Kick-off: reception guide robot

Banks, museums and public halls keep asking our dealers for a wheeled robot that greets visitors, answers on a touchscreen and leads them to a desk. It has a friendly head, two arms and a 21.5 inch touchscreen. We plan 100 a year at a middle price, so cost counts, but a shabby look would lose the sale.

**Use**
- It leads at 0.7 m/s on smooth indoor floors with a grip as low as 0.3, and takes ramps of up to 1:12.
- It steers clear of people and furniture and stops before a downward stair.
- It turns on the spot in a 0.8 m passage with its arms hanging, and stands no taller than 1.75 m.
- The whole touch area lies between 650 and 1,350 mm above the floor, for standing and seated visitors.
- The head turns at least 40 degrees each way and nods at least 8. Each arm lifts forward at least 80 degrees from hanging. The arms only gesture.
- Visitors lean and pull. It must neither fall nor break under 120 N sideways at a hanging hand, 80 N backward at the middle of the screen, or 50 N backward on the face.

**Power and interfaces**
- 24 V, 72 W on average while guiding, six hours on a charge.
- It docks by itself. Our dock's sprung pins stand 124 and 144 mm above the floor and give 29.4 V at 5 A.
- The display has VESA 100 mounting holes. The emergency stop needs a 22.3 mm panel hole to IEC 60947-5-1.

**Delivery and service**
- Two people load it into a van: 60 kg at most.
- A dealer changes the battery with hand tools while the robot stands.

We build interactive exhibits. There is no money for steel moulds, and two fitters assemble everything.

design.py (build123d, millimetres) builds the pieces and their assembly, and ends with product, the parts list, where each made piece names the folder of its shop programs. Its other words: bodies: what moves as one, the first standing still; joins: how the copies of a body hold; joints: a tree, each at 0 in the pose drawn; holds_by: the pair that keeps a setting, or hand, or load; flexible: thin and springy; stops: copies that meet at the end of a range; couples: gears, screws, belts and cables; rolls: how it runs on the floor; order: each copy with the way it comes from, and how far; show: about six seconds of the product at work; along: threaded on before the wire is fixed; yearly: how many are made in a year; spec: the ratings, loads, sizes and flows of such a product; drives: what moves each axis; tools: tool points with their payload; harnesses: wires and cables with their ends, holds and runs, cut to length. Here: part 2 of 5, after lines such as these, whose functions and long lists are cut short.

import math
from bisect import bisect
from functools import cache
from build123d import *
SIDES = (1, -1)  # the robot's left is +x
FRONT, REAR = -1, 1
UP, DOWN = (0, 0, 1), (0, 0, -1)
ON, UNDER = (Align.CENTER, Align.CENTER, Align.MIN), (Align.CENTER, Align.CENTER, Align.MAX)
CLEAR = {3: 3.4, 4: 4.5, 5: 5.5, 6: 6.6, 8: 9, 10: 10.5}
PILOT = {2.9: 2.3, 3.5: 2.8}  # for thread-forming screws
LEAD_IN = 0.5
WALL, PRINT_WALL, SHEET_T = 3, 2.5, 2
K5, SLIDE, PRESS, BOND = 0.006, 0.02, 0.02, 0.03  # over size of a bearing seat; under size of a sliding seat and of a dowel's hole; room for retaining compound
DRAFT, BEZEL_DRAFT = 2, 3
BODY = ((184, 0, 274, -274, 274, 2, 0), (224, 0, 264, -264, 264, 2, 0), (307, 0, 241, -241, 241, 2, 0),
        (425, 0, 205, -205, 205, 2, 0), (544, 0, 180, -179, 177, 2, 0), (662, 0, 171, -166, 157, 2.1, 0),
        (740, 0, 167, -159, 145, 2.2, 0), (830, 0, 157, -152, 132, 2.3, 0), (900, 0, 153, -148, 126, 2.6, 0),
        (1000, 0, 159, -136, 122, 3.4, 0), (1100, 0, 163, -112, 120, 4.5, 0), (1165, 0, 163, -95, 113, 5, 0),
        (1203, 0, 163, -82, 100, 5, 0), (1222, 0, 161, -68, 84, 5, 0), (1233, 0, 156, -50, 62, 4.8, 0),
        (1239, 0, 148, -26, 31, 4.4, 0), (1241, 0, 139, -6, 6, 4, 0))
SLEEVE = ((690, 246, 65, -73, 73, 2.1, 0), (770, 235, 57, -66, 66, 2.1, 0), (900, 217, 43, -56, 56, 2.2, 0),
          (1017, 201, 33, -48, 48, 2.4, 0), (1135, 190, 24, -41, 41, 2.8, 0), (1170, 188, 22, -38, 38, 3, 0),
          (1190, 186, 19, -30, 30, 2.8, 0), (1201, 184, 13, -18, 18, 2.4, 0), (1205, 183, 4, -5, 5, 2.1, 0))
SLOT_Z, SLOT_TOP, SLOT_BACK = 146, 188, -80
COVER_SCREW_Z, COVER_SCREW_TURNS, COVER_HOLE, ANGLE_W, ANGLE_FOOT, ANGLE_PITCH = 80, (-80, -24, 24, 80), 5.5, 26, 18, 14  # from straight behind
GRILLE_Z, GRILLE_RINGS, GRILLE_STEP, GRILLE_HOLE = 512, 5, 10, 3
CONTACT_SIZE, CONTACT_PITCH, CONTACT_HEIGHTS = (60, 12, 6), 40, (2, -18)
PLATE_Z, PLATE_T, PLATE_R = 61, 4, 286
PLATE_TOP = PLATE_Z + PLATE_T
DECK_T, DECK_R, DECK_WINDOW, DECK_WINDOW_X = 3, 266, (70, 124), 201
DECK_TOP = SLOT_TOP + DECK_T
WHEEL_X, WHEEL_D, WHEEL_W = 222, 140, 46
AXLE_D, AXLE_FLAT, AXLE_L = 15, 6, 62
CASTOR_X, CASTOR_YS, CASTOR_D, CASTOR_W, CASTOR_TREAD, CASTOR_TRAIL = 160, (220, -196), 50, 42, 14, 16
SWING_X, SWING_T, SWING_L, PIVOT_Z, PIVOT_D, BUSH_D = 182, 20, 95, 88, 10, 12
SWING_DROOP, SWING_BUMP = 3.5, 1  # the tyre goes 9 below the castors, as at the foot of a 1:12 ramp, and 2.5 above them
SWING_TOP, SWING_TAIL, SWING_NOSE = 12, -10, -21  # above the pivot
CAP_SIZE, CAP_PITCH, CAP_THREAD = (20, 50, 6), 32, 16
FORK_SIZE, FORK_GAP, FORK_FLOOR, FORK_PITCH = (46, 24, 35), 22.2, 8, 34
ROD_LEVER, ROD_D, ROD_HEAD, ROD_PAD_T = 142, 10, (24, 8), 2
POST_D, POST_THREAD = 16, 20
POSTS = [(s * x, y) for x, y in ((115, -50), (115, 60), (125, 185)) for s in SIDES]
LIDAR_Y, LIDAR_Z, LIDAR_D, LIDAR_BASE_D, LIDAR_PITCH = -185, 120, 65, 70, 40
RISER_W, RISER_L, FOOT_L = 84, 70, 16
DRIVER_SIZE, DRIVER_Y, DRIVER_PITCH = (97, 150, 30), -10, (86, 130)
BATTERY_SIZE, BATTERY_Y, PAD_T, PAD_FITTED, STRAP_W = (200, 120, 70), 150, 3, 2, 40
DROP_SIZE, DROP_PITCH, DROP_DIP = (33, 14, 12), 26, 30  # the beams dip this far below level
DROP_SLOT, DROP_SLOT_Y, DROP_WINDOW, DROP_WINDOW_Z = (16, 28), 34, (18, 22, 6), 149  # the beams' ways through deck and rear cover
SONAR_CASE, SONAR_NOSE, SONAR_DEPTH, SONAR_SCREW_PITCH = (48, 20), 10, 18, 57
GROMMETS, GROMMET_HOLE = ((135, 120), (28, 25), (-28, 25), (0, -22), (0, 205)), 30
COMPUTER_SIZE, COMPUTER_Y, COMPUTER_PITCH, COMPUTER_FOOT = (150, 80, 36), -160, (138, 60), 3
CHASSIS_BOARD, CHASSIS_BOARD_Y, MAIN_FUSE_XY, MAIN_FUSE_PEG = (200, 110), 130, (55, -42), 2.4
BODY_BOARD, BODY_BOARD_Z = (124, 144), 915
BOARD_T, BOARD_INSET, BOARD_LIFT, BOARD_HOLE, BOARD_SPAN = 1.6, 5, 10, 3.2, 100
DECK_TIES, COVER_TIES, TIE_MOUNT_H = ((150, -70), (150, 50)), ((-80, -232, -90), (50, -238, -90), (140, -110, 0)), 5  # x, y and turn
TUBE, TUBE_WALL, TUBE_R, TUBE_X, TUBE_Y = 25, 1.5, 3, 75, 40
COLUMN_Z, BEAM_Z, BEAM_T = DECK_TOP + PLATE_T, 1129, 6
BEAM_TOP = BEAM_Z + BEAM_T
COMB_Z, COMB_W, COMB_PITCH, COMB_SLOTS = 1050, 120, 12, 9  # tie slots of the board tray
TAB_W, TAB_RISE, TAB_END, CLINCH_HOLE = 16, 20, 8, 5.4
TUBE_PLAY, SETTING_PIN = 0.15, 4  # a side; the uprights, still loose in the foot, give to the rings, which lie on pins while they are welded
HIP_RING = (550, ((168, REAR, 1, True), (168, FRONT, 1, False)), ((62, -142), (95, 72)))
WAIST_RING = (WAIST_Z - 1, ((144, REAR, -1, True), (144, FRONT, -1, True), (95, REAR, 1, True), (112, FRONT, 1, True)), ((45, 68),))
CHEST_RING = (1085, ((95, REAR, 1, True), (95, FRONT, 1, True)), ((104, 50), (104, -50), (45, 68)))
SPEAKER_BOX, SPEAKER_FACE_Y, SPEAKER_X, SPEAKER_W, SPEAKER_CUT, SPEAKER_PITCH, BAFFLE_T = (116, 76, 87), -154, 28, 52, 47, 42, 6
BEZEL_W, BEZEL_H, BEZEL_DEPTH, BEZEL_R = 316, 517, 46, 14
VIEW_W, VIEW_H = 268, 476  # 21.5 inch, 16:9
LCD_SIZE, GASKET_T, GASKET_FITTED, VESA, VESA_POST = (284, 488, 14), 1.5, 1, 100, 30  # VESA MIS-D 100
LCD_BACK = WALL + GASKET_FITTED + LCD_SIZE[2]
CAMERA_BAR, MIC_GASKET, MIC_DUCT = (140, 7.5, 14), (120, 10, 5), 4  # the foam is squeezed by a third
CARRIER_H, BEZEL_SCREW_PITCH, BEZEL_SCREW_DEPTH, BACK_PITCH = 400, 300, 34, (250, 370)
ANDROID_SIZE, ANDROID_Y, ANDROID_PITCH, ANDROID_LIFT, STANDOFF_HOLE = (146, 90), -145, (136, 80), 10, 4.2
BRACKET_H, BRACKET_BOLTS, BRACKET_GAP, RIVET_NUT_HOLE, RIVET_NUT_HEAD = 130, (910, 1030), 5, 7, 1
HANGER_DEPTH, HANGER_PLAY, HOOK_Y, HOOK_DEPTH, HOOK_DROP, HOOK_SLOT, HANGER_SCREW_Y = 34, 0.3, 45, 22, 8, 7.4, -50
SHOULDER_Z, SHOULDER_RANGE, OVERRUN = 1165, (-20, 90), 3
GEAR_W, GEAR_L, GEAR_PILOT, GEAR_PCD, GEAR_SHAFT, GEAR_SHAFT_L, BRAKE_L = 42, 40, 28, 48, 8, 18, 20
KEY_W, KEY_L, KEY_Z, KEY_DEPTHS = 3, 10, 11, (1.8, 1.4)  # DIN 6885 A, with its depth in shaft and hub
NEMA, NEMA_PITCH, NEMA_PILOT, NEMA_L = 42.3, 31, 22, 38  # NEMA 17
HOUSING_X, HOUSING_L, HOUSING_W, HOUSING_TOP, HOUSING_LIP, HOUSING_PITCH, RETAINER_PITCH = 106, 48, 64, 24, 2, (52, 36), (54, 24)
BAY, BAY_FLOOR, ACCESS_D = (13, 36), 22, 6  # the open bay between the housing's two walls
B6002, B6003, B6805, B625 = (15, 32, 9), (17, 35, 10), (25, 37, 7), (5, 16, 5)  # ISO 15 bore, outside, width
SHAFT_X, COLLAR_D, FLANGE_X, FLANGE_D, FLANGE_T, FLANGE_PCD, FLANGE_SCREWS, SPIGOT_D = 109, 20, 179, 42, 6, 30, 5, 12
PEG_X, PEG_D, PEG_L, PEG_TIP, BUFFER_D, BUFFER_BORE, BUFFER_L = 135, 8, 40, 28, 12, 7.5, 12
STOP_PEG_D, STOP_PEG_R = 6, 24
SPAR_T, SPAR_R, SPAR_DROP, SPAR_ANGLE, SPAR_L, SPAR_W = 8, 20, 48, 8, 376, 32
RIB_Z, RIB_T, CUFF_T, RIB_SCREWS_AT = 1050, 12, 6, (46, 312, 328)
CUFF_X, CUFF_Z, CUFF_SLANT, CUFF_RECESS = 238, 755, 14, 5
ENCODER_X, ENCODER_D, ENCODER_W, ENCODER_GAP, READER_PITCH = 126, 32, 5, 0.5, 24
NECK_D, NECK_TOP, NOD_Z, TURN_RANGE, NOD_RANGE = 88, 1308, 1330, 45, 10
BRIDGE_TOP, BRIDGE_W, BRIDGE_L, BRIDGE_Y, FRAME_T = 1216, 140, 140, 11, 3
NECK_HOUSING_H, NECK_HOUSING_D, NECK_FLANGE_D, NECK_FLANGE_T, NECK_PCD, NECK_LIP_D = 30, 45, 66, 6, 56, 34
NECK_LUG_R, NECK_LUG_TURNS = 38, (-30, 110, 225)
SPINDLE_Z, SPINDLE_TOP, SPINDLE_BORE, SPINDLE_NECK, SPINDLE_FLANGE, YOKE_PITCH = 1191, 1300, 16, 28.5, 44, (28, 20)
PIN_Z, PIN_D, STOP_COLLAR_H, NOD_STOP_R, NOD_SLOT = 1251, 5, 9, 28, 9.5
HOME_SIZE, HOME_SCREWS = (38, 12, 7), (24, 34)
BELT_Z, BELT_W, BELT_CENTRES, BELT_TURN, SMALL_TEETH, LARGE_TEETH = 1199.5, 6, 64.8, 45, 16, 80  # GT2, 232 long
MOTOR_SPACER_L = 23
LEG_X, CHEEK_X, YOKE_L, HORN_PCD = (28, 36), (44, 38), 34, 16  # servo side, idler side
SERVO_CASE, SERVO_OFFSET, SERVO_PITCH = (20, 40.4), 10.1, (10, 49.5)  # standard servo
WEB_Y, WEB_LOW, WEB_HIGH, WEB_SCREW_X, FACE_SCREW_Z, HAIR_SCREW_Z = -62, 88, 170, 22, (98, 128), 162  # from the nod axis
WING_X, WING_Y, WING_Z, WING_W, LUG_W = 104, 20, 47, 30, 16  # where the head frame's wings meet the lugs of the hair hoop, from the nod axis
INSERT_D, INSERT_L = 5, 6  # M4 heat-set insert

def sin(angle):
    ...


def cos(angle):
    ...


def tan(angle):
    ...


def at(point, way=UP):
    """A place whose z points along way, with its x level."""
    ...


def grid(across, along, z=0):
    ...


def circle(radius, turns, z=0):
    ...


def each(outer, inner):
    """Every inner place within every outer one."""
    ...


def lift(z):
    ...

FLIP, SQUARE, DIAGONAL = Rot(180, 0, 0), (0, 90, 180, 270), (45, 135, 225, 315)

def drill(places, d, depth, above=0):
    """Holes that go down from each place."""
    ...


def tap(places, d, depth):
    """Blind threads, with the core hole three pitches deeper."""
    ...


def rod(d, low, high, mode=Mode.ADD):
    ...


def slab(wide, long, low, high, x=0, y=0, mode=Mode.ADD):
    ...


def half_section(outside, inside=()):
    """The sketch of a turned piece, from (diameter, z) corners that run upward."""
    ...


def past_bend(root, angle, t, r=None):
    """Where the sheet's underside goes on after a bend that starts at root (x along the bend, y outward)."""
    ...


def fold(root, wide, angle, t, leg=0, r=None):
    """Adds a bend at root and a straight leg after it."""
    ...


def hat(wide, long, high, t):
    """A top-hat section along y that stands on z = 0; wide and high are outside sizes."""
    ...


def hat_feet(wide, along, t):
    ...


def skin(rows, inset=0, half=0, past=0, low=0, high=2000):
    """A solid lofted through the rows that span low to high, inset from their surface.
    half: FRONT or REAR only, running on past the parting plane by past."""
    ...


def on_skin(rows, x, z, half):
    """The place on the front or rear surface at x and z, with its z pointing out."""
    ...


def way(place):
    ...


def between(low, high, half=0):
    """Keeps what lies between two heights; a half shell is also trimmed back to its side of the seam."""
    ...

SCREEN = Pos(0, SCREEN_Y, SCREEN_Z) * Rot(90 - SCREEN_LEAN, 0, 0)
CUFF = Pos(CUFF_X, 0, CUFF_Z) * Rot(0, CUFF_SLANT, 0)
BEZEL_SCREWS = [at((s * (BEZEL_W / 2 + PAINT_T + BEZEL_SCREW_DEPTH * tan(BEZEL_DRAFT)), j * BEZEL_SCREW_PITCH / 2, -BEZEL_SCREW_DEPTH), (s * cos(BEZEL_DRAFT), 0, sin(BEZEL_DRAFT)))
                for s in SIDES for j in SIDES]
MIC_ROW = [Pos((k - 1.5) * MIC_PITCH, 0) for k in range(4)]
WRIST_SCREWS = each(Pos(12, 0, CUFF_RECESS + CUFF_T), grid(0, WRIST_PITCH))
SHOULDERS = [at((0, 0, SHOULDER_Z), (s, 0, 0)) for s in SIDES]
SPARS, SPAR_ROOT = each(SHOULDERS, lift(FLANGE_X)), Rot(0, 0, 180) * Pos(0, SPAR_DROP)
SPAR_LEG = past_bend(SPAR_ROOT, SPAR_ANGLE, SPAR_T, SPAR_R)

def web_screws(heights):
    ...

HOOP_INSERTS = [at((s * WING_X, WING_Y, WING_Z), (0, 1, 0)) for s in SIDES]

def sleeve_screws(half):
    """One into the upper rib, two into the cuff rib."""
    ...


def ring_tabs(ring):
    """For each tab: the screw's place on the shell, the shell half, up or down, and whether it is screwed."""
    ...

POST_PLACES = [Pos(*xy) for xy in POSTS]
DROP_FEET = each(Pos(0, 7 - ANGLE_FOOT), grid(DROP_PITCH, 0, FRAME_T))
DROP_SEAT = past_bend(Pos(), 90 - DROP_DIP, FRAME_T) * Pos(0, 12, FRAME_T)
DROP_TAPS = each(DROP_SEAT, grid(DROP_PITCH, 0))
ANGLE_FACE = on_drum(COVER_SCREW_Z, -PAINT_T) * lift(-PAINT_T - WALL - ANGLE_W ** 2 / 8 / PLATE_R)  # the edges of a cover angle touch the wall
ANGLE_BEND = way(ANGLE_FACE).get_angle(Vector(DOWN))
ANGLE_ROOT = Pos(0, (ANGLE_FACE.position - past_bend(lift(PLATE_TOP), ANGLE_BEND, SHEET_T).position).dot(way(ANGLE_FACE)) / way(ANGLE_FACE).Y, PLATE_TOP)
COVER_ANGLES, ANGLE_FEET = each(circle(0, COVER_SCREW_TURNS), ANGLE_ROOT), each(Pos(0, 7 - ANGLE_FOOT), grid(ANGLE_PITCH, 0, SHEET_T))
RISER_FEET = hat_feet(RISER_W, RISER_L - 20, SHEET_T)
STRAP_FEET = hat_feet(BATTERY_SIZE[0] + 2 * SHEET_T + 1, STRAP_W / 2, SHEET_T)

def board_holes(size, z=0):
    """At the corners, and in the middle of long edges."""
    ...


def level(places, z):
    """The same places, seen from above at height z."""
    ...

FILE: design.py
def make_axle_cap():
    """It bears on the axle's flat and stays 0.5 off the arm, so that it clamps; its screws take 2.5 N m."""
    with BuildPart() as cap:
        with BuildSketch():
            RectangleRounded(*CAP_SIZE[:2], 3)
        extrude(amount=CAP_SIZE[2])
        drill(grid(0, CAP_PITCH, CAP_SIZE[2]), CLEAR[6], CAP_SIZE[2])
    return cap.part


def chamfered(d, low, high):
    return ((d - 2 * LEAD_IN, low), (d, low + LEAD_IN), (d, high - LEAD_IN), (d - 2 * LEAD_IN, high))


def make_turned(outside, inside=()):
    with BuildPart() as piece:
        revolve(half_section(outside, inside), Axis.Z)
    return piece.part


def make_ring(d, bore, high):
    with BuildPart() as ring:
        rod(d, 0, high)
        rod(bore, 0, high, Mode.SUBTRACT)
    return ring.part


PIN_FIT = PIVOT_D - 0.04
PIVOT_PIN = (*chamfered(PIN_FIT, -FORK_SIZE[0] - 4, 0)[:2], (PIN_FIT, 0), (14, 0), (14, 3))
PIVOT_GROOVE = (8, -FORK_SIZE[0] - 1.3, 1.1)  # DIN 6799 8: diameter, lower flank, width
ROD_L = round(PIVOT_Z - PLATE_TOP + SWING_TOP + (ROD_LEVER + ROD_HEAD[0] / 2) * tan(SWING_BUMP) + ROD_PAD_T, 1)
STOP_ROD = ((4.6, -13), (6, -12.3), (6, 0), (ROD_D, 0), (ROD_D, ROD_L), (ROD_HEAD[0], ROD_L), (ROD_HEAD[0], ROD_L + ROD_HEAD[1]))
TOMMY_HOLE = at((ROD_HEAD[0] / 2, 0, ROD_L + ROD_HEAD[1] / 2), (1, 0, 0))
POST_L, RISER_H = SLOT_TOP - PLATE_TOP, LIDAR_Z - PLATE_Z + SHEET_T


def groove(d, low, wide):
    add(lift(low) * make_ring(2 * d, d, wide), mode=Mode.SUBTRACT)


def make_pivot_pin():
    with BuildPart() as pin:
        revolve(half_section(PIVOT_PIN), Axis.Z)
        groove(*PIVOT_GROOVE)
    return pin.part


def make_stop_rod():
    """Its padded head ends the wheel's rise, so that a robot that is leant on stands on the tyres' wider track."""
    with BuildPart() as stop:
        revolve(half_section(STOP_ROD), Axis.Z)
        drill(TOMMY_HOLE, 4, ROD_HEAD[0])
    return stop.part


def make_stop_pad():
    return make_ring(ROD_HEAD[0], ROD_D + 0.5, ROD_PAD_T)


def make_deck_post():
    with BuildPart() as post:
        revolve(half_section(chamfered(POST_D, 0, POST_L)), Axis.Z)
        tap([lift(POST_L), FLIP], 8, POST_THREAD)
    return post.part


def make_drop_bracket():
    wide = DROP_PITCH + 12
    with BuildPart() as bracket:
        slab(wide, ANGLE_FOOT, 0, FRAME_T, y=-ANGLE_FOOT / 2)
        fold(Pos(), wide, 90 - DROP_DIP, FRAME_T, 21)
        with BuildSketch(Plane(DROP_SEAT)):  # the sensor looks through here
            SlotOverall(DROP_SLOT[0], 9)
        extrude(amount=-FRAME_T, mode=Mode.SUBTRACT)
        drill(DROP_FEET, CLEAR[4], FRAME_T)
        drill(DROP_TAPS, 3, FRAME_T)
    return bracket.part


def make_cover_angle():
    with BuildPart() as angle:
        slab(ANGLE_W, ANGLE_FOOT, 0, SHEET_T, y=-ANGLE_FOOT / 2)
        fold(Pos(), ANGLE_W, ANGLE_BEND, SHEET_T, COVER_SCREW_Z - PLATE_TOP + 3)
        drill(ANGLE_ROOT.inverse() * ANGLE_FACE, CLINCH_HOLE, 2 * SHEET_T, 1)
        drill(ANGLE_FEET, CLEAR[4], SHEET_T)
    return angle.part


def make_lidar_riser():
    with BuildPart() as riser:
        hat(RISER_W, RISER_L, RISER_H, SHEET_T)
        drill(RISER_FEET, CLEAR[4], SHEET_T)
        drill(grid(LIDAR_PITCH, LIDAR_PITCH, RISER_H), CLEAR[3], SHEET_T)
        drill(lift(RISER_H), 26, SHEET_T)
    return riser.part


def make_battery_tray():
    long = BATTERY_SIZE[1] + 1 - 2 * SHEET_T
    with BuildPart() as tray:
        slab(BATTERY_SIZE[0], long, 0, SHEET_T)
        slab(BATTERY_SIZE[0] + 2 * FOOT_L + 10, STRAP_W, 0, SHEET_T)
        for turn in (0, 180):
            fold(Rot(0, 0, turn) * Pos(0, long / 2), BATTERY_SIZE[0], 90, SHEET_T, 20)
        drill(STRAP_FEET, CLEAR[4], SHEET_T)
    return tray.part


def make_battery_pad():
    with BuildPart() as pad:
        with BuildSketch():
            RectangleRounded(BATTERY_SIZE[0] - 6, BATTERY_SIZE[1] - 6, 6)
        extrude(amount=PAD_T)
    return pad.part


def make_battery_strap():
    with BuildPart() as strap:
        hat(BATTERY_SIZE[0] + 2 * SHEET_T + 1, STRAP_W, PAD_FITTED + BATTERY_SIZE[2] + SHEET_T, SHEET_T)
        drill(STRAP_FEET, CLEAR[4], SHEET_T)
    return strap.part


def make_charging_contact():
    with BuildPart() as contact:
        Box(*CONTACT_SIZE, align=ON)
        drill(grid(CONTACT_PITCH, 0, CONTACT_SIZE[2]), 4, CONTACT_SIZE[2])
    return contact.part


def make_board(size, holes):
    with BuildPart() as board:
        slab(*size, 0, BOARD_T)
        drill(level(holes, BOARD_T), BOARD_HOLE, BOARD_T)
    return board.part


def make_chassis_board():
    with BuildPart() as board:
        add(make_board(CHASSIS_BOARD, board_holes(CHASSIS_BOARD)))
        drill(Pos(*MAIN_FUSE_XY, BOARD_T), MAIN_FUSE_PEG, BOARD_T)  # the peg of the main fuse's holder
    return board.part


# ================================================================ Column
UPRIGHTS, UPRIGHT_L = grid(2 * TUBE_X, 2 * TUBE_Y, DECK_TOP), BEAM_TOP - DECK_TOP  # the rear pair first
UPRIGHT_HOLES, SETTING_HOLES = ([at((TUBE / 2, 0, z - DECK_TOP), (1, 0, 0)) for z in heights]
                                for heights in (BRACKET_BOLTS, [ring[0] - SETTING_PIN / 2 for ring in (HIP_RING, WAIST_RING, CHEST_RING)]))
TRAY = at((0, TUBE_Y + TUBE / 2, BODY_BOARD_Z), (0, 1, 0))
SPEAKER_FACE = at((0, SPEAKER_FACE_Y, GRILLE_Z), (0, -1, 0))
SPEAKER_SCREWS = each(grid(2 * SPEAKER_X, 0), grid(SPEAKER_PITCH, SPEAKER_PITCH))
BOX = SPEAKER_FACE * lift(-BAFFLE_T)
BOX_SCREWS = each(Pos(0, -102), grid(SPEAKER_BOX[0] - 12, 50, HIP_RING[0] + SHEET_T))
HOUSINGS, AXIS_HEIGHT = each(SHOULDERS, lift(HOUSING_X)), SHOULDER_Z - BEAM_TOP
HOUSING_FEET = each(at((0, -AXIS_HEIGHT, HOUSING_L / 2), (0, -1, 0)), grid(*HOUSING_PITCH))
BRIDGE = Pos(0, BRIDGE_Y, BEAM_TOP) * Rot(0, 0, 90)
BRIDGE_FEET = hat_feet(BRIDGE_W, BRIDGE_L - 30, FRAME_T)
BEAM_TAPS = each(BRIDGE, BRIDGE_FEET)


def make_upright():
    with BuildPart() as tube:
        with BuildSketch():
            RectangleRounded(TUBE, TUBE, TUBE_R)
            RectangleRounded(TUBE - 2 * TUBE_WALL, TUBE - 2 * TUBE_WALL, TUBE_R - TUBE_WALL, mode=Mode.SUBTRACT)
        extrude(amount=UPRIGHT_L)
        drill(UPRIGHT_HOLES, RIVET_NUT_HOLE, TUBE)
        drill(SETTING_HOLES, SETTING_PIN, TUBE)
    return tube.part


def tube_sockets():
    """The uprights stand in these, flush with the plate's far face."""
    with Locations(level(UPRIGHTS, 0)):
        RectangleRounded(TUBE + 2 * TUBE_PLAY, TUBE + 2 * TUBE_PLAY, TUBE_R, mode=Mode.SUBTRACT)


def make_column_foot():
    with BuildPart() as foot:
        with BuildSketch():
            with Locations((0, (POSTS[0][1] + POSTS[2][1]) / 2)):
                RectangleRounded(2 * POSTS[0][0] + 30, POSTS[2][1] - POSTS[0][1] + 30, 15)
                RectangleRounded(106, 100, 10, mode=Mode.SUBTRACT)
            tube_sockets()
        extrude(amount=PLATE_T)
        drill(level(POST_PLACES[:4], PLATE_T), CLEAR[8], PLATE_T)
    return foot.part


def tab_face(screw, half, up):
    """The flat outer face of a tab, whose edges touch the inside of the shell."""
    corners = [(screw * Pos(s * TAB_W / 2, up * y)).position for s in SIDES for y in (2 * SHEET_T - TAB_RISE, 0, TAB_END)]
    sag = max((screw.position - on_skin(BODY, c.X, c.Z, half).position).dot(way(screw)) for c in corners)
    return screw * lift(-WALL - sag)


def make_shell_ring(ring):
    home, tabs, corners = lift(-ring[0]), [], [Vector(s * x, y) for x, y in ring[2] for s in SIDES]
    for screw, half, up, screwed in ring_tabs(ring):
        face = home * tab_face(screw, half, up)
        out = Vector(way(face).X, way(face).Y).normalized()
        lean = math.degrees(math.asin(way(face).Z))
        rise = face.position.Z - (2 * SHEET_T if up > 0 else -SHEET_T)
        start = face.position - out * ((2 * SHEET_T - sin(lean) * rise) / cos(lean))
        root = Plane((start.X, start.Y, 0), out.cross(Vector(UP)), UP).location
        tabs.append((root, 90 * up + lean, face, screwed))
        corners += [(root * p).position for p in each(Pos(0, -5), grid(TAB_W, 0))]
    with BuildPart() as plate:
        with BuildSketch():
            Polygon(*[(c.X, c.Y) for c in sorted(corners, key=lambda c: math.atan2(c.Y, c.X))], align=None)
            Rectangle(2 * (TUBE_X + TUBE_PLAY) + TUBE, 2 * (TUBE_Y + TUBE_PLAY) + TUBE, mode=Mode.SUBTRACT)
        extrude(amount=SHEET_T)
        for root, angle, face, screwed in tabs:
            with Locations(root):
                slab(TAB_W, 5, 0, SHEET_T, y=-2.5)
            fold(root, TAB_W, angle, SHEET_T, (past_bend(root, angle, SHEET_T).inverse() * face).position.Y + TAB_END)
            if screwed:
                drill(face, CLINCH_HOLE, 2 * SHEET_T, 1)
        if ring is HIP_RING:
            drill(each(home, BOX_SCREWS), 4, SHEET_T)
    return plate.part


def make_board_tray():
    with BuildPart() as tray:
        with BuildSketch():
            RectangleRounded(2 * TUBE_X, BODY_BOARD[1] + 4, 4)
            with Locations((0, COMB_Z - BODY_BOARD_Z - 30)):
                RectangleRounded(COMB_W, 86, 6)
                RectangleRounded(COMB_W - 16, 34, 6, mode=Mode.SUBTRACT)  # the cables come out here
            with Locations((0, COMB_Z - BODY_BOARD_Z)), GridLocations(COMB_PITCH, 0, COMB_SLOTS, 1):
                SlotOverall(12, 5, rotation=90, mode=Mode.SUBTRACT)
            RectangleRounded(90, 90, 10, mode=Mode.SUBTRACT)
        extrude(amount=SHEET_T)
        drill(board_holes(BODY_BOARD, SHEET_T), STANDOFF_HOLE, SHEET_T)
    return tray.part


def make_shoulder_beam():
    reach, end = BRIDGE_W / 2 + FRAME_T + FOOT_L, HOUSING_X + HOUSING_L
    half = [(BRIDGE_L / 2, BRIDGE_Y - reach), (96, -56), (104, -34), (end, -34), (end, 34), (104, 34), (96, 56), (BRIDGE_L / 2, BRIDGE_Y + reach)]
    with BuildPart() as beam:
        with BuildSketch() as outline:
            Polygon(*half, *[(-x, y) for x, y in half[::-1]], align=None)
            fillet(outline.vertices(), 4)
            with Locations((0, 22)):  # cable window
                RectangleRounded(84, 76, 8, mode=Mode.SUBTRACT)
            with Locations((0, -42)):  # for lightness
                RectangleRounded(90, 32, 8, mode=Mode.SUBTRACT)
            with Locations((0, 40)):  # the head's cable is tied to this tongue
                RectangleRounded(6, 48, 2)
            tube_sockets()
        extrude(amount=BEAM_T)
        for places, d in ((each(HOUSINGS, HOUSING_FEET), CLEAR[5]), (BEAM_TAPS, 4)):
            drill(level(places, BEAM_T), d, BEAM_T)
    return beam.part


def make_speaker_box():
    wide, high, deep = SPEAKER_BOX
    with BuildPart() as box:
        slab(wide, high, -deep, 0)
        fillet(box.edges().filter_by(Axis.Z), WALL)
        slab(wide - 2 * PRINT_WALL, high - 2 * PRINT_WALL, WALL - deep, 0, mode=Mode.SUBTRACT)
        with Locations(grid(wide - 12, 0)):  # ribs for the screws
            slab(10, 10, -deep, 0, y=high / 2 - 6)
        drill(each(BOX.inverse(), BOX_SCREWS), PILOT[3.5], 14)
        drill(lift(WALL - deep), 6, WALL)
    return box.part


def make_baffle():
    with BuildPart() as baffle:
        with BuildSketch():
            RectangleRounded(*SPEAKER_BOX[:2], WALL)
        extrude(amount=BAFFLE_T)
        drill(grid(2 * SPEAKER_X, 0, BAFFLE_T), SPEAKER_CUT, BAFFLE_T)
        drill(level(SPEAKER_SCREWS, BAFFLE_T), PILOT[2.9], BAFFLE_T)
    return baffle.part


# ================================================================ Screen mounting
HANGER = SCREEN * lift(-LCD_BACK - SHEET_T - VESA_POST - SHEET_T)
BRACKET, BRACKET_HALF = HANGER * lift(-BRACKET_GAP - SHEET_T), TUBE_X + TUBE / 2 + RIVET_NUT_HEAD + SHEET_T
BRACKET_SEATS = [at((s * BRACKET_HALF, -TUBE_Y, z), (s, 0, 0)) for s in SIDES for z in BRACKET_BOLTS]
HOOK_STUDS, HANGER_SEATS = ([HANGER * at((s * BRACKET_HALF, y, -HOOK_DEPTH), (s, 0, 0)) for s in SIDES] for y in (HOOK_Y, HANGER_SCREW_Y))
CARRIER = lift(-LCD_BACK - SHEET_T)  # in the screen
ANDROID_HOLES = each(Pos(0, ANDROID_Y), grid(*ANDROID_PITCH))


def make_screen_bracket():
    flat = BRACKET_HALF - 2 * SHEET_T
    ends = [(BRACKET.inverse() * Pos(0, TUBE / 2 - TUBE_Y, z)).position for z in (BRACKET_BOLTS[1] + 14, BRACKET_BOLTS[0] - 14)]
    with BuildPart() as bracket:
        with BuildSketch():
            Rectangle(2 * flat, BRACKET_H)
            RectangleRounded(2 * flat - 30, BRACKET_H - 40, 12, mode=Mode.SUBTRACT)
        extrude(amount=SHEET_T)
        for side in SIDES:
            fold(Rot(0, 0, -90 * side) * Pos(0, flat), BRACKET_H, -90, SHEET_T)
            with BuildSketch(Plane.YZ.offset(side * (flat + 1.5 * SHEET_T))):
                Polygon((-BRACKET_H / 2, -SHEET_T), (BRACKET_H / 2, -SHEET_T), *[(p.Y, p.Z) for p in ends], align=None)
            extrude(amount=SHEET_T / 2, both=True)
        drill(each(BRACKET.inverse(), BRACKET_SEATS), CLEAR[5], 2 * SHEET_T, 1)
        drill(each(BRACKET.inverse(), HOOK_STUDS + HANGER_SEATS), CLINCH_HOLE, 2 * SHEET_T, 1)
    return bracket.part


def make_screen_hanger():
    """Screwed to the screen on the bench. It hooks over two screw heads on the bracket, and a screw from each side locks it."""
    flat, mouth = BRACKET_HALF + HANGER_PLAY - SHEET_T, HOOK_Y - HOOK_DROP
    with BuildPart() as hanger:
        with BuildSketch():
            Rectangle(2 * flat, BRACKET_H)
            RectangleRounded(76, 76, 12, mode=Mode.SUBTRACT)
        extrude(amount=SHEET_T)
        for side in SIDES:
            fold(Rot(0, 0, -90 * side) * Pos(0, flat), BRACKET_H, -90, SHEET_T, HANGER_DEPTH - SHEET_T)
        with BuildSketch(Plane.YZ):
            with Locations((mouth + HOOK_DROP / 2, -HOOK_DEPTH)):
                SlotCenterToCenter(HOOK_DROP, HOOK_SLOT)
            Polygon((mouth - HOOK_SLOT / 2, -HOOK_DEPTH), (mouth - 2 * HOOK_SLOT, -HANGER_DEPTH), (mouth + HOOK_SLOT / 2, -HANGER_DEPTH), (mouth + HOOK_SLOT / 2, -HOOK_DEPTH), align=None)
        extrude(amount=2 * flat, both=True, mode=Mode.SUBTRACT)
        drill(grid(VESA, VESA, SHEET_T), CLEAR[4], SHEET_T)
        drill(each(HANGER.inverse(), HANGER_SEATS), CLEAR[4], 0, 2 * SHEET_T)
    return hanger.part


def make_screen_carrier():
    flat = BEZEL_W / 2 + (LCD_BACK + 2 * SHEET_T) * tan(BEZEL_DRAFT) - WALL - 2 * SHEET_T / cos(BEZEL_DRAFT)
    with BuildPart() as carrier:
        with BuildSketch():
            Rectangle(2 * flat, CARRIER_H)
            with Locations((0, 120)):  # the panel's socket is reached here
                RectangleRounded(190, 90, 12, mode=Mode.SUBTRACT)
        extrude(amount=SHEET_T)
        for side in SIDES:
            fold(Rot(0, 0, -90 * side) * Pos(0, flat), CARRIER_H, BEZEL_DRAFT - 90, SHEET_T, 19)
        drill(grid(VESA, VESA, SHEET_T), CLEAR[4], SHEET_T)
        drill(level(ANDROID_HOLES + grid(*BACK_PITCH), SHEET_T), STANDOFF_HOLE, SHEET_T)
        drill(each(CARRIER.inverse(), BEZEL_SCREWS), STANDOFF_HOLE, 8)
    return carrier.part


def make_screen_gasket():
    with BuildPart() as gasket:
        with BuildSketch():
            RectangleRounded(*LCD_SIZE[:2], 2)
            RectangleRounded(VIEW_W + 2, VIEW_H + 2, 4, mode=Mode.SUBTRACT)
        extrude(amount=GASKET_T)
    return gasket.part


def make_microphone_gasket():
    """Closed-cell foam that gives each microphone a sealed duct to its own port."""
    with BuildPart() as gasket:
        with BuildSketch():
            RectangleRounded(*MIC_GASKET[:2], 2)
        extrude(amount=MIC_GASKET[2])
        drill(level(MIC_ROW, MIC_GASKET[2]), MIC_DUCT, MIC_GASKET[2])
    return gasket.part


# ================================================================ Shoulders and arms
# The gearhead's pilot and both bearing seats are bored in one set-up, and the arm's shaft is keyed straight onto the gearhead.
PEG_LEAN = 180 / FLANGE_SCREWS  # the peg stands between two flange screws, so that one shaft suits both arms; it is upright at this lift
STOP_TURN = PEG_LEAN - SHOULDER_RANGE[0] + OVERRUN + math.degrees(math.asin((STOP_PEG_D + BUFFER_D) / 2 / STOP_PEG_R))
STOP_PEGS, GEAR_SCREWS = circle(STOP_PEG_R, (90 - STOP_TURN, 90 + STOP_TURN)), circle(GEAR_PCD / 2, DIAGONAL)
FLANGE_HOLES = circle(FLANGE_PCD / 2, [90 + 2 * PEG_LEAN * k for k in range(FLANGE_SCREWS)])
FLANGE_TAPS = each(Rot(0, 0, PEG_LEAN - 90), FLANGE_HOLES)
RETAINER_HOLES = each(Pos(0, 4), grid(*RETAINER_PITCH))
INNER_SEAT, OUTER_SEAT, LIP_D = SHAFT_X - HOUSING_X - 0.5, HOUSING_L - B6003[2], B6002[1] + 0.5  # the outer bearing locates, the tail bearing floats
HOUSING_BORE = ((GEAR_PILOT + 2 * LEAD_IN, 0), (GEAR_PILOT, LEAD_IN), (GEAR_PILOT, INNER_SEAT), (B6002[1], INNER_SEAT), (B6002[1], BAY[0]), (LIP_D, BAY[0]),
                (LIP_D, OUTER_SEAT), (B6003[1], OUTER_SEAT), (B6003[1], HOUSING_L - LEAD_IN), (B6003[1] + 2 * LEAD_IN, HOUSING_L))
SHAFT_STEP, SHAFT_SEAT, SHAFT_COLLAR = SHAFT_X + B6002[2], HOUSING_X + OUTER_SEAT, HOUSING_X + HOUSING_L
SHAFT = tuple((d, x - FLANGE_X) for d, x in (
    *chamfered(B6002[0] + K5, SHAFT_X, 0)[:2], (B6002[0] + K5, SHAFT_STEP), (B6003[0] - BOND, SHAFT_STEP), (B6003[0] - BOND, SHAFT_SEAT - 1), (B6003[0] + K5, SHAFT_SEAT),
    (B6003[0] + K5, SHAFT_COLLAR), (COLLAR_D, SHAFT_COLLAR), (COLLAR_D, FLANGE_X - FLANGE_T),
    (FLANGE_D, FLANGE_X - FLANGE_T), (FLANGE_D, FLANGE_X), (SPIGOT_D - 0.3, FLANGE_X), (SPIGOT_D - 0.3, FLANGE_X + 3.5), (SPIGOT_D - 1.3, FLANGE_X + 4)))
SHAFT_GROOVE = (16.2, SHAFT_SEAT - FLANGE_X - 1.1, 1.1)  # DIN 471 17
SHAFT_PEG = at((0, 0, PEG_X - FLANGE_X), (1, 0, 0))
SHAFT_BORE = ((GEAR_SHAFT + 2 * LEAD_IN, SHAFT[0][1]), (GEAR_SHAFT, SHAFT[1][1]), (GEAR_SHAFT, PEG_X - FLANGE_X))  # bore and keyway run out into the peg's hole
KEYWAY_TOP = GEAR_SHAFT / 2 + KEY_DEPTHS[1]
READERS, READER_H = grid(2 * ENCODER_X, 0, SHOULDER_Z - BAY_FLOOR), BAY_FLOOR - ENCODER_D / 2 - ENCODER_GAP
READER_TAPS = each(at((0, -BAY_FLOOR, ENCODER_X - HOUSING_X), (0, 1, 0)), grid(READER_PITCH, 0))
SPAR_TAPS = [SPAR_LEG * Pos(0, y, SPAR_T) for y in RIB_SCREWS_AT]
SOCKET_WALL = 4  # of the ribs, round the spar


def make_shoulder_housing():
    with BuildPart() as housing:
        slab(HOUSING_W, AXIS_HEIGHT + HOUSING_TOP, 0, HOUSING_L, y=(HOUSING_TOP - AXIS_HEIGHT) / 2)
        fillet(housing.edges().filter_by(Axis.Z).group_by(Axis.Y)[-1], 6)
        revolve(half_section(HOUSING_BORE), Axis.Z, mode=Mode.SUBTRACT)
        slab(HOUSING_W, BAY_FLOOR + HOUSING_TOP, *BAY, y=(HOUSING_TOP - BAY_FLOOR) / 2, mode=Mode.SUBTRACT)
        drill(level(STOP_PEGS, HOUSING_L), STOP_PEG_D - PRESS, HOUSING_L)
        drill(level(GEAR_SCREWS, HOUSING_L), ACCESS_D, HOUSING_L - BAY[1])
        drill(level(GEAR_SCREWS, BAY[0]), CLEAR[3], BAY[0])
        drill(READER_TAPS, 3, AXIS_HEIGHT - BAY_FLOOR)
        tap(level(RETAINER_HOLES, HOUSING_L), 3, 8)
        tap(HOUSING_FEET, 5, 12)
    return housing.part


def make_bearing_retainer():
    with BuildPart() as retainer:
        with BuildSketch():
            RectangleRounded(HOUSING_W, 2 * HOUSING_TOP - 2, 6)
            Circle(B6003[1] / 2 - 1.5, mode=Mode.SUBTRACT)
        extrude(amount=SHEET_T)
        drill(level(RETAINER_HOLES, SHEET_T), CLEAR[3], SHEET_T)
    return retainer.part


def make_shoulder_shaft():
    with BuildPart() as shaft:
        revolve(half_section(SHAFT), Axis.Z)
        revolve(half_section(SHAFT_BORE), Axis.Z, mode=Mode.SUBTRACT)
        groove(*SHAFT_GROOVE)
        slab(KEYWAY_TOP, KEY_W, SHAFT_BORE[0][1], SHAFT_BORE[-1][1], x=KEYWAY_TOP / 2, mode=Mode.SUBTRACT)
        drill(SHAFT_PEG, PEG_D + BOND, COLLAR_D, COLLAR_D)
        drill(FLANGE_TAPS, 4, FLANGE_T)
    return shaft.part


def make_spar():
    with BuildPart() as spar:
        with BuildSketch():
            RectangleRounded(FLANGE_D - 2, FLANGE_D - 2, 9)
            Rectangle(SPAR_W, SPAR_DROP, align=(Align.CENTER, Align.MAX))
        extrude(amount=SPAR_T)
        fold(SPAR_ROOT, SPAR_W, SPAR_ANGLE, SPAR_T, SPAR_L, SPAR_R)
        drill(lift(SPAR_T), SPIGOT_D, SPAR_T)
        drill(level(FLANGE_HOLES, SPAR_T), CLEAR[4], SPAR_T)
        drill(SPAR_TAPS, 4, SPAR_T)
    return spar.part


def make_rib(place, t, socket, which):
    """A former that fills the sleeve at place, with a socket on the spar from socket[0] to socket[1]."""
    home = place.inverse()
    on_spar, screws = home * SPARS[0], each(home, sleeve_screws(FRONT)[which] + sleeve_screws(REAR)[which])
    with BuildPart() as rib:
        slab(200, 200, 0, t)
        for screw in screws:
            slab(20, 36, 0, RIB_T, (screw * lift(-8)).position.X, screw.position.Y)
        add(home * skin(SLEEVE, WALL), mode=Mode.INTERSECT)
        if place is CUFF_RIB:
            drill(each(lift(-CUFF_RECESS), WRIST_SCREWS), 4, t)
        with Locations(on_spar * SPAR_LEG):
            slab(SPAR_W + 2 * SOCKET_WALL, socket[1] - socket[0], -SOCKET_WALL, SPAR_T + SOCKET_WALL, y=sum(socket) / 2)
            slab(SPAR_W + 0.5, SPAR_L + 1, -0.5, SPAR_T, y=SPAR_L / 2, mode=Mode.SUBTRACT)
        between(0, 100)
        drill(each(on_spar, SPAR_TAPS), CLEAR[4], 0, SOCKET_WALL)
        drill(screws, PILOT[2.9], 14)
    return rib.part


UPPER_RIB, CUFF_RIB = Pos(197, 0, RIB_Z - RIB_T / 2), CUFF * lift(CUFF_RECESS)


def make_upper_rib():
    return make_rib(UPPER_RIB, WALL, (RIB_SCREWS_AT[0] - 8, RIB_SCREWS_AT[0] + 28), slice(0, 1))


def make_cuff_rib():
    return make_rib(CUFF_RIB, CUFF_T, (RIB_SCREWS_AT[1] - 8, SPAR_L), slice(1, 3))

# ================================================================ Neck and head frame
NECK_MOTOR = Pos(BELT_CENTRES * cos(BELT_TURN), BELT_CENTRES * sin(BELT_TURN), BRIDGE_TOP - FRAME_T - MOTOR_SPACER_L)
NECK_MOTOR_HOLES = each(NECK_MOTOR, grid(NEMA_PITCH, NEMA_PITCH))
NECK_HOME_TURN = 135
NECK_HOME = Rot(0, 0, NECK_HOME_TURN) * Pos(23.1, 0, BRIDGE_TOP - FRAME_T) * FLIP  # its end face senses the pulley's set screw, 0.6 mm off
HOME_HOLES = [Pos(x, 0) for x in HOME_SCREWS]
TURN_STOP = TURN_RANGE + OVERRUN
STOP_NOTCH = [(reach * sin(turn), PIN_D / 2 / sin(TURN_STOP) - reach * cos(turn)) for reach, turn in ((0, 0), (60, -TURN_STOP), (60, TURN_STOP))]  # the spindle's peg swings here
NECK_SEAT, COLLAR_TOP = NECK_HOUSING_H - HOUSING_LIP, NECK_HOUSING_H + STOP_COLLAR_H
NECK_HOUSING = ((NECK_FLANGE_D, 0), (NECK_FLANGE_D, NECK_FLANGE_T), (NECK_HOUSING_D, NECK_FLANGE_T), *chamfered(NECK_HOUSING_D, 0, COLLAR_TOP)[2:])
NECK_HOUSING_BORE = ((B6805[1] + 1, 0), (B6805[1], LEAD_IN), (B6805[1], NECK_SEAT), (NECK_LIP_D, NECK_SEAT), (NECK_LIP_D, COLLAR_TOP))
NECK_SPACER = (B6805[1] - 0.2, NECK_LIP_D - 1, NECK_SEAT - 2 * B6805[2])
SPINDLE_SPACER = (SPINDLE_NECK, B6805[0] + 0.2, NECK_SPACER[2])
SPINDLE_L, SPINDLE_SEAT = SPINDLE_TOP - SPINDLE_Z, BRIDGE_TOP - SPINDLE_Z + NECK_SEAT - B6805[2]  # only the upper bearing is pressed on
SPINDLE = (*chamfered(B6805[0] - SLIDE, 0, 0)[:2], (B6805[0] - SLIDE, SPINDLE_SEAT - 1), (B6805[0] + K5, SPINDLE_SEAT),
           (B6805[0] + K5, SPINDLE_SEAT + B6805[2]), (SPINDLE_NECK, SPINDLE_SEAT + B6805[2]),
           (SPINDLE_NECK, SPINDLE_L - FLANGE_T), (SPINDLE_FLANGE, SPINDLE_L - FLANGE_T), (SPINDLE_FLANGE, SPINDLE_L))
SPINDLE_WAY = ((SPINDLE_BORE + 2, 0), (SPINDLE_BORE, 1), (SPINDLE_BORE, SPINDLE_L - 1), (SPINDLE_BORE + 2, SPINDLE_L))
PULLEY_Z = BELT_Z - BELT_W / 2 - 1.5
SPINDLE_GROOVE = (23.9, PULLEY_Z - SPINDLE_Z - 1.3, 1.3)  # DIN 471 25
SPINDLE_PIN = at((0, -SPINDLE_NECK / 2, PIN_Z - SPINDLE_Z), (0, -1, 0))
SERVO, IDLER = (at((s * x, 0, NOD_Z - SPINDLE_TOP), (s, 0, 0)) for s, x in zip(SIDES, LEG_X))  # on the yoke
SERVO_HOLES = each(Pos(0, SERVO_OFFSET), grid(*SERVO_PITCH))
NOD_STOP = IDLER * Pos(0, NOD_STOP_R)
HORN_CHEEK, IDLER_CHEEK = (at((s * (x + FRAME_T), 0, 0), (s, 0, 0)) for s, x in zip(SIDES, CHEEK_X))
IDLER_SEAT = B625[1] + BOND
MOTOR_SPACER = (6, 3.2, MOTOR_SPACER_L)


def make_neck_bridge():
    home = BRIDGE.inverse()
    with BuildPart() as bridge:
        hat(BRIDGE_W, BRIDGE_L, BRIDGE_TOP - BEAM_TOP, FRAME_T)
        drill(BRIDGE_FEET, CLEAR[4], FRAME_T)
        for places, d in (([Pos()], NECK_LIP_D), (circle(NECK_PCD / 2, SQUARE), CLEAR[4]), (circle(NECK_LUG_R, NECK_LUG_TURNS), 4)):
            drill(each(home, level(places, BRIDGE_TOP)), d, FRAME_T)
        with BuildSketch(Plane(home * lift(BRIDGE_TOP))):  # slots, to tighten the belt
            with Locations(level(NECK_MOTOR_HOLES, 0)):
                SlotCenterToCenter(3, CLEAR[3], rotation=BELT_TURN)
        extrude(amount=-FRAME_T, mode=Mode.SUBTRACT)
        drill(each(home, level(each(NECK_HOME, HOME_HOLES), BRIDGE_TOP)), 3, FRAME_T)
    return bridge.part


def make_neck_housing():
    with BuildPart() as housing:
        revolve(half_section(NECK_HOUSING, NECK_HOUSING_BORE), Axis.Z)
        drill(circle(NECK_PCD / 2, SQUARE, NECK_FLANGE_T), 4, NECK_FLANGE_T)
        with BuildSketch(Plane.XY.offset(NECK_HOUSING_H)):
            Polygon(*STOP_NOTCH, align=None)
        extrude(amount=STOP_COLLAR_H, mode=Mode.SUBTRACT)
    return housing.part


def make_neck_spindle():
    with BuildPart() as spindle:
        revolve(half_section(SPINDLE, SPINDLE_WAY), Axis.Z)
        groove(*SPINDLE_GROOVE)
        drill(grid(*YOKE_PITCH, SPINDLE_L), 3, FLANGE_T)
        drill(SPINDLE_PIN, PIN_D - PRESS, SPINDLE_NECK / 2)
    return spindle.part


def make_yoke():
    with BuildPart() as yoke:
        slab(sum(LEG_X) - 4 * FRAME_T, YOKE_L, 0, FRAME_T, (LEG_X[0] - LEG_X[1]) / 2)
        for side, x, over_axis in zip(SIDES, LEG_X, (42, NOD_STOP_R + 8)):
            fold(Rot(0, 0, -90 * side) * Pos(0, x - 2 * FRAME_T), YOKE_L, 90, FRAME_T, NOD_Z - SPINDLE_TOP + over_axis - 2 * FRAME_T)
        drill(lift(FRAME_T), SPINDLE_BORE + 2, FRAME_T)
        drill(grid(*YOKE_PITCH, FRAME_T), CLEAR[3], FRAME_T)
        with Locations(SERVO):
            slab(SERVO_CASE[0] + 0.6, SERVO_CASE[1] + 0.6, -FRAME_T, 0, y=SERVO_OFFSET, mode=Mode.SUBTRACT)
        drill(each(SERVO, SERVO_HOLES), 3, FRAME_T)
        drill([IDLER, NOD_STOP], 5.2, FRAME_T)
    return yoke.part


def make_head_frame():
    web, bend_top, start = at((0, WEB_Y, 0), (0, 1, 0)), FACE_SCREW_Z[1] + 12, WEB_Y + 2 * FRAME_T
    edge = WING_Y - FRAME_T
    with BuildPart() as frame:
        with Locations(web):
            slab(sum(CHEEK_X) - 2 * FRAME_T, bend_top - WEB_LOW, 0, FRAME_T, (CHEEK_X[1] - CHEEK_X[0]) / 2, (bend_top + WEB_LOW) / 2)
            slab(2 * WEB_SCREW_X + 16, WEB_HIGH - WEB_LOW, 0, FRAME_T, y=(WEB_HIGH + WEB_LOW) / 2)
        for side, x in zip(SIDES, CHEEK_X):
            fold(web * Pos(side * (FRAME_T - x), (bend_top + WEB_LOW) / 2) * Rot(0, 0, 90 * side), bend_top - WEB_LOW, 90, FRAME_T)
            with BuildSketch(Plane.YZ.offset(side * (x + FRAME_T / 2))) as cheek:
                Polygon((start, WEB_LOW), (-40, WEB_LOW), (-edge, 40), (-edge, -15), (edge, -15), (edge, WING_Z + WING_W / 2 + 6), (-36, bend_top), (start, bend_top), align=None)
                fillet(cheek.vertices().filter_by(lambda v: v.X > start + 1), 8)
            extrude(amount=FRAME_T / 2, both=True)
            fold(Pos(side * x, edge, WING_Z) * Rot(0, 90 * side, 0), WING_W, 90, FRAME_T, WING_X + LUG_W / 2 - x - 2 * FRAME_T)
        drill(web_screws(FACE_SCREW_Z), 4, FRAME_T)
        drill(web_screws([HAIR_SCREW_Z]) + each(HOOP_INSERTS, lift(FRAME_T)), CLEAR[4], FRAME_T)
        drill(HORN_CHEEK, 6.5, FRAME_T)
        drill(each(HORN_CHEEK, circle(HORN_PCD / 2, DIAGONAL)), 3.2, FRAME_T)
        drill(IDLER_CHEEK, IDLER_SEAT, FRAME_T)
        with BuildSketch(Plane(IDLER_CHEEK)):  # the head of the nod's stop screw runs here, and lands 1.5 degrees past the range
            SlotArc(Edge.make_circle(NOD_STOP_R, start_angle=89.5 - NOD_RANGE, end_angle=90.5 + NOD_RANGE), NOD_SLOT)
        extrude(amount=-FRAME_T, mode=Mode.SUBTRACT)
    return frame.part


# ================================================================ Standard parts
def hexagon(flats, low, high, mode=Mode.ADD):
    with BuildSketch(Plane.XY.offset(low)) as sketch:
        RegularPolygon(flats / 2, 6, major_radius=False)
    extrude(sketch.sketch, high - low, mode=mode)


def shank(d, long):
    return ((0.78 * d, -long), (d, 0.11 * d - long), (d, 0))


@cache
def make_screw(standard, d, long):
    """Cap, button-head, hexagon or pan-head tapping screw, whose head bears on z = 0; or countersunk, flush with z = 0."""
    with BuildPart() as screw:
        if standard == "ISO4762":
            head = {3: 5.5, 4: 7, 5: 8.5, 6: 10, 8: 13}[d]
            revolve(half_section((*shank(d, long), (head, 0), (head, 0.9 * d), (0.9 * head, d))), Axis.Z)
            hexagon({3: 2.5, 4: 3, 5: 4, 6: 5, 8: 6}[d], 0.45 * d, d, Mode.SUBTRACT)
        elif standard == "ISO7380":
            head = {3: 5.7, 4: 7.6, 5: 9.5, 6: 10.5, 8: 14}[d]
            revolve(half_section((*shank(d, long), (head, 0), (head, 0.08 * d), (0.85 * head, 0.3 * d), (0.5 * head, 0.55 * d))), Axis.Z)
            hexagon({3: 2, 4: 2.5, 5: 3, 6: 4, 8: 5}[d], 0.2 * d, d, Mode.SUBTRACT)
        elif standard == "ISO4017":
            revolve(half_section(shank(d, long)), Axis.Z)
            hexagon(1.75 * d, 0, 0.7 * d)
        elif standard == "ISO10642":
            revolve(half_section((*shank(d, long)[:2], (d, -0.62 * d), (2.24 * d, 0))), Axis.Z)
            hexagon(0.625 * d, -0.44 * d, 0, Mode.SUBTRACT)
        else:
            revolve(half_section(((0.2 * d, -long), (d, 0.8 * d - long), (d, 0), (1.9 * d, 0), (1.9 * d, 0.48 * d), (1.27 * d, 0.83 * d))), Axis.Z)
            slab(d, 0.2 * d, 0.4 * d, d, mode=Mode.SUBTRACT)
            slab(0.2 * d, d, 0.4 * d, d, mode=Mode.SUBTRACT)
    return screw.part


def make_set_screw(d, long):
    with BuildPart() as screw:
        revolve(half_section(shank(d, long)), Axis.Z)
        hexagon(d / 2, -d / 2, 0, Mode.SUBTRACT)
    return screw.part


def make_nut(d, flats, high, collar=0):
    with BuildPart() as nut:
        hexagon(flats, 0, high)
        if collar:
            rod(0.92 * flats, high, high + collar)
        rod(d, 0, high + collar, Mode.SUBTRACT)
    return nut.part


def make_standoff(d, long, stud=0):
    with BuildPart() as standoff:
        hexagon({3: 5.5, 4: 7}[d], 0, long)
        rod(d, long - 2.5 * d if stud else 0, long, Mode.SUBTRACT)
        if stud:
            rod(d, -stud, 0)
    return standoff.part


def make_clinch_nut(d):
    hole, body, high = {3: (STANDOFF_HOLE, 6.3, 1.5), 4: (CLINCH_HOLE, 7.9, 2)}[d]
    return make_turned(((hole, -0.9), (hole, 0), (body, 0), (body, high)), ((d, -0.9), (d, high)))


def make_insert():
    return make_turned(((INSERT_D, -INSERT_L), (INSERT_D, 0)), ((4, -INSERT_L), (4, 0)))


def make_rivet_nut():  # without the collar that setting folds up behind the wall
    return make_turned(((RIVET_NUT_HOLE, -12), (RIVET_NUT_HOLE, 0), (10, 0), (10, RIVET_NUT_HEAD)), ((5, -12), (5, -6.5), (5.6, -6.5), (5.6, RIVET_NUT_HEAD)))


def make_clip(d, bore, t, gap):
    with BuildPart() as clip:
        add(make_ring(d, bore, t))
        slab(gap, d, 0, t, y=-d / 2, mode=Mode.SUBTRACT)
    return clip.part


# DIN 471 17 x 1
CIRCLIP_T = 1  # ring thickness
CIRCLIP_LUG = 3.8  # height of the lugs, across the ring
CIRCLIP_B = 2.3  # ring's width opposite the gap
CIRCLIP_HOLE = 1.7  # plier holes
CIRCLIP_WIDE = 3.4  # width of a lug, along the ring
CIRCLIP_GROOVE = 16.2  # groove diameter
CIRCLIP_GAP = 3.3  # gap between the lugs, fitted


def make_circlip_ring():
    inner = CIRCLIP_GROOVE / 2  # it sits on the groove's floor
    across = CIRCLIP_GAP / 2 + CIRCLIP_WIDE / 2  # from the middle to a plier hole
    with BuildPart() as ring:
        with BuildSketch() as flat:
            with Locations((0, 0.2 * CIRCLIP_B)):
                Circle(inner + 0.8 * CIRCLIP_B)  # off centre: the ring thins towards its lugs
            with Locations((-across, -0.6 * inner), (across, -0.6 * inner)):
                Rectangle(CIRCLIP_WIDE, inner + CIRCLIP_LUG, align=(Align.CENTER, Align.MAX))
            Circle(inner + CIRCLIP_LUG, mode=Mode.INTERSECT)
            Circle(inner, mode=Mode.SUBTRACT)
            Rectangle(CIRCLIP_GAP, inner + 2 * CIRCLIP_LUG, align=(Align.CENTER, Align.MAX), mode=Mode.SUBTRACT)
            fillet(flat.vertices(), 0.15 * CIRCLIP_B)
            down = math.sqrt((inner + CIRCLIP_LUG - CIRCLIP_HOLE) ** 2 - across**2)
            with Locations((-across, -down), (across, -down)):
                Circle(CIRCLIP_HOLE / 2, mode=Mode.SUBTRACT)  # for the pliers
        extrude(amount=CIRCLIP_T)
    return ring.part


def make_key():
    """It lies in its seat in the gearhead's shaft."""
    with BuildPart() as key:
        with BuildSketch(Plane.YZ.offset(GEAR_SHAFT / 2 - KEY_DEPTHS[0])):
            with Locations((0, KEY_Z)):
                SlotOverall(KEY_L, KEY_W, rotation=90)
        extrude(amount=KEY_W)
    return key.part


def make_inner_ring(size):
    return make_ring(size[0] + 0.32 * (size[1] - size[0]), size[0], size[2])


def make_outer_ring(size, flange=0):
    with BuildPart() as ring:
        rod(size[1], 0, size[2])
        if flange:
            rod(size[1] + 2 * flange, size[2] - flange, size[2])
        rod(size[0] + 0.32 * (size[1] - size[0]) + 0.1, 0, size[2], Mode.SUBTRACT)
        drill([lift(size[2]), FLIP], size[1] - 0.3 * (size[1] - size[0]), 0.3)  # the seals lie back
    return ring.part


def make_bush():
    return make_turned(((BUSH_D, -9), (BUSH_D, 0), (18, 0), (18, 1)), ((PIVOT_D + 0.03, -9), (PIVOT_D + 0.03, 1)))


def make_grommet():
    lip = GROMMET_HOLE + 6
    return make_turned(((lip - 3, -3), (lip, 0), (GROMMET_HOLE, 0), (GROMMET_HOLE, DECK_T), (lip, DECK_T), (lip - 3, DECK_T + 3)),
                       ((27, -3), (24, -1), (24, DECK_T + 1), (27, DECK_T + 3)))


def make_tie_mount():
    with BuildPart() as mount:
        slab(19, 19, 0, 1.5)
        slab(9, 9, 0, TIE_MOUNT_H)
        slab(9, 5, 1.5, 3.5, mode=Mode.SUBTRACT)
    return mount.part


# ================================================================ Bought units
# A port is the kind of plug and the place of its mouth on the unit
PLUGS = {"JST PH 3": (7.8, 4.5, 4.5), "JST PH 4": (9.8, 4.5, 4.5), "JST PH 5": (11.8, 4.5, 4.5), "JST PH 6": (13.8, 4.5, 4.5), "JST PH 7": (15.8, 4.5, 4.5),
         "JST PHD 30": (31.8, 5, 4.5), "JST XH 7": (19.8, 5.7, 5), "XT60": (14.3, 7, 8), "MR30": (11.7, 5.5, 6), "pluggable 3.81 4": (15.3, 6, 7),
         "RJ45": (11.7, 6.7, 13), "USB-A": (12.3, 4.9, 9), "micro USB": (6.9, 1.8, 5)}  # width, height and depth in the socket
DRIVER_PORTS = [("XT60", Pos(-24, 35, DRIVER_SIZE[2])), ("JST PH 3", Pos(-24, 55, DRIVER_SIZE[2])),
                *[(kind, at((s * (DRIVER_PITCH[0] - DRIVER_SIZE[0] / 2), y - DRIVER_Y, 12), (s, 0, 0))) for kind, y in (("MR30", 4), ("JST PH 7", -13)) for s in SIDES]]
COMPUTER_PORTS = [(kind, at((x, COMPUTER_SIZE[1] / 2, 18), (0, 1, 0))) for kind, x in (("pluggable 3.81 4", -48), ("USB-A", 0), ("RJ45", 48))]
ANDROID_PORTS = [(kind, at((x, -ANDROID_SIZE[1] / 2, BOARD_T + 1 + PLUGS[kind][1] / 2), (0, -1, 0))) for kind, x in (("JST XH 7", -32), ("JST PHD 30", 0), ("RJ45", 28), ("JST PH 4", 52))]
SONAR_PORT, DROP_PORT, RECEIVER_PORT = ("JST PH 3", Pos(0, 5, -SONAR_DEPTH) * FLIP), ("JST PH 3", lift(DROP_SIZE[2])), ("JST PH 5", lift(-10) * FLIP)
LIDAR_PORT, READER_PORT = ("micro USB", at((0, LIDAR_BASE_D / 2, 10), (0, 1, 0))), ("JST PH 4", at((0, HOUSING_W / 2 - 4, 7), (0, 1, 0)) * Rot(0, 0, 90))
PANEL_PORT, CAMERA_PORT = ("JST PHD 30", at((0, 125, -6.5), (0, -1, 0))), ("JST PH 4", Pos(60, 0, -CAMERA_BAR[2]) * FLIP)
HUB_LEAD, SWITCH_LEAD = ("lead", lift(AXLE_L)), ("lead", Pos(14, 0, HOME_SIZE[2]))
BRAKE_LEAD = ("lead", at((0, 1 - GEAR_W / 2, -GEAR_L - NEMA_L - BRAKE_L / 2), (0, -1, 0)))
BATTERY_LEAD, SERVO_LEAD = ("lead", at((28, -BATTERY_SIZE[1] / 2, 55), (0, -1, 0))), ("lead", at((0, SERVO_OFFSET + SERVO_CASE[1] / 2, -22), (0, 1, 0)))
SPEAKER_TAGS, STOP_TERMINALS = ("solder", Pos(0, -21, -12) * FLIP), [("ferrule", Plane((s * 19, 0, -39), (0, 1, 0), (s, 0, 0)).location) for s in SIDES]


def sockets(*ports):
    for kind, mouth in ports:
        wide, high, deep = PLUGS[kind]
        with Locations(mouth):
            slab(wide + 0.2, high + 0.2, -deep, 0, mode=Mode.SUBTRACT)


def make_hub_stator():
    with BuildPart() as stator:
        rod(AXLE_D - 0.05, -20, AXLE_L)
        rod(100, -12, 12)
        slab(AXLE_D, 4, WHEEL_W / 2 + 4, AXLE_L, y=-AXLE_FLAT - 2, mode=Mode.SUBTRACT)
    return stator.part


def make_hub_rotor():
    side = WHEEL_W / 2
    with BuildPart() as rotor:
        revolve(half_section(((44, -side - 2), (96, 2 - side), (114, 2 - side), (114, side - 2), (96, side - 2), (44, side + 2))), Axis.Z)
        rod(101, -16, 16, Mode.SUBTRACT)
        rod(AXLE_D, -20.1, AXLE_L, Mode.SUBTRACT)
    return rotor.part


def make_hub_tyre():
    with BuildPart() as tyre:
        rod(WHEEL_D, -WHEEL_W / 2, WHEEL_W / 2)
        fillet(tyre.edges().filter_by(GeomType.CIRCLE), 10)
        rod(114, -WHEEL_W, WHEEL_W, Mode.SUBTRACT)
    return tyre.part


CASTOR_AXLE = at((0, CASTOR_TRAIL, CASTOR_D / 2 - PLATE_Z), (1, 0, 0))


def make_castor_stem():
    with BuildPart() as stem:
        revolve(half_section(((8, -25.5), (8, -14), (10, -14), (10, 19), (8, 20))), Axis.Z)
        hexagon(16, -3, 0)
    return stem.part


def make_castor_hood():
    web = CASTOR_W / 2 - CASTOR_TREAD - 0.2
    with BuildPart() as hood:
        with Locations(CASTOR_AXLE * Rot(0, 0, 35)):
            rod(CASTOR_D + 6, 0.5 - CASTOR_W / 2, CASTOR_W / 2 - 0.5)
            slab(80, 40, -40, 40, y=-20, mode=Mode.SUBTRACT)
        slab(80, 40, -PLATE_Z, 0, y=24, mode=Mode.SUBTRACT)  # the hood ends at the stem
        with Locations(CASTOR_AXLE):
            rod(36, -web, web)
        rod(18, -28, 0)
        rod(18, -14.2, 0, Mode.SUBTRACT)  # the stem stands bare above its socket
        with Locations(CASTOR_AXLE, CASTOR_AXLE * FLIP):
            rod(CASTOR_D + 2, web, CASTOR_W, Mode.SUBTRACT)
            rod(6.2, 0, web, Mode.SUBTRACT)
        rod(8.2, -25.7, 0, Mode.SUBTRACT)
    return hood.part


def make_castor_wheels():
    with BuildPart() as wheels:
        with Locations(Pos(), FLIP):
            rod(CASTOR_D, CASTOR_W / 2 - CASTOR_TREAD, CASTOR_W / 2)
        fillet(wheels.edges().filter_by(GeomType.CIRCLE), 2.5)
        drill(each([Pos(), FLIP], lift(CASTOR_W / 2)), 36, 1.5)
        rod(6, -CASTOR_W / 2, CASTOR_W / 2)
    return wheels.part


def make_lidar_base():
    with BuildPart() as base:
        rod(LIDAR_BASE_D, 0, SLOT_Z - LIDAR_Z - 1)
        drill(each(grid(LIDAR_PITCH, LIDAR_PITCH), FLIP), 3, 8)
        sockets(LIDAR_PORT)
    return base.part


def make_lidar_window():
    with BuildPart() as window:
        rod(LIDAR_D, SLOT_Z - LIDAR_Z - 1, SLOT_TOP - LIDAR_Z - 2)
        fillet(window.edges().group_by(Axis.Z)[-1], 3)
    return window.part
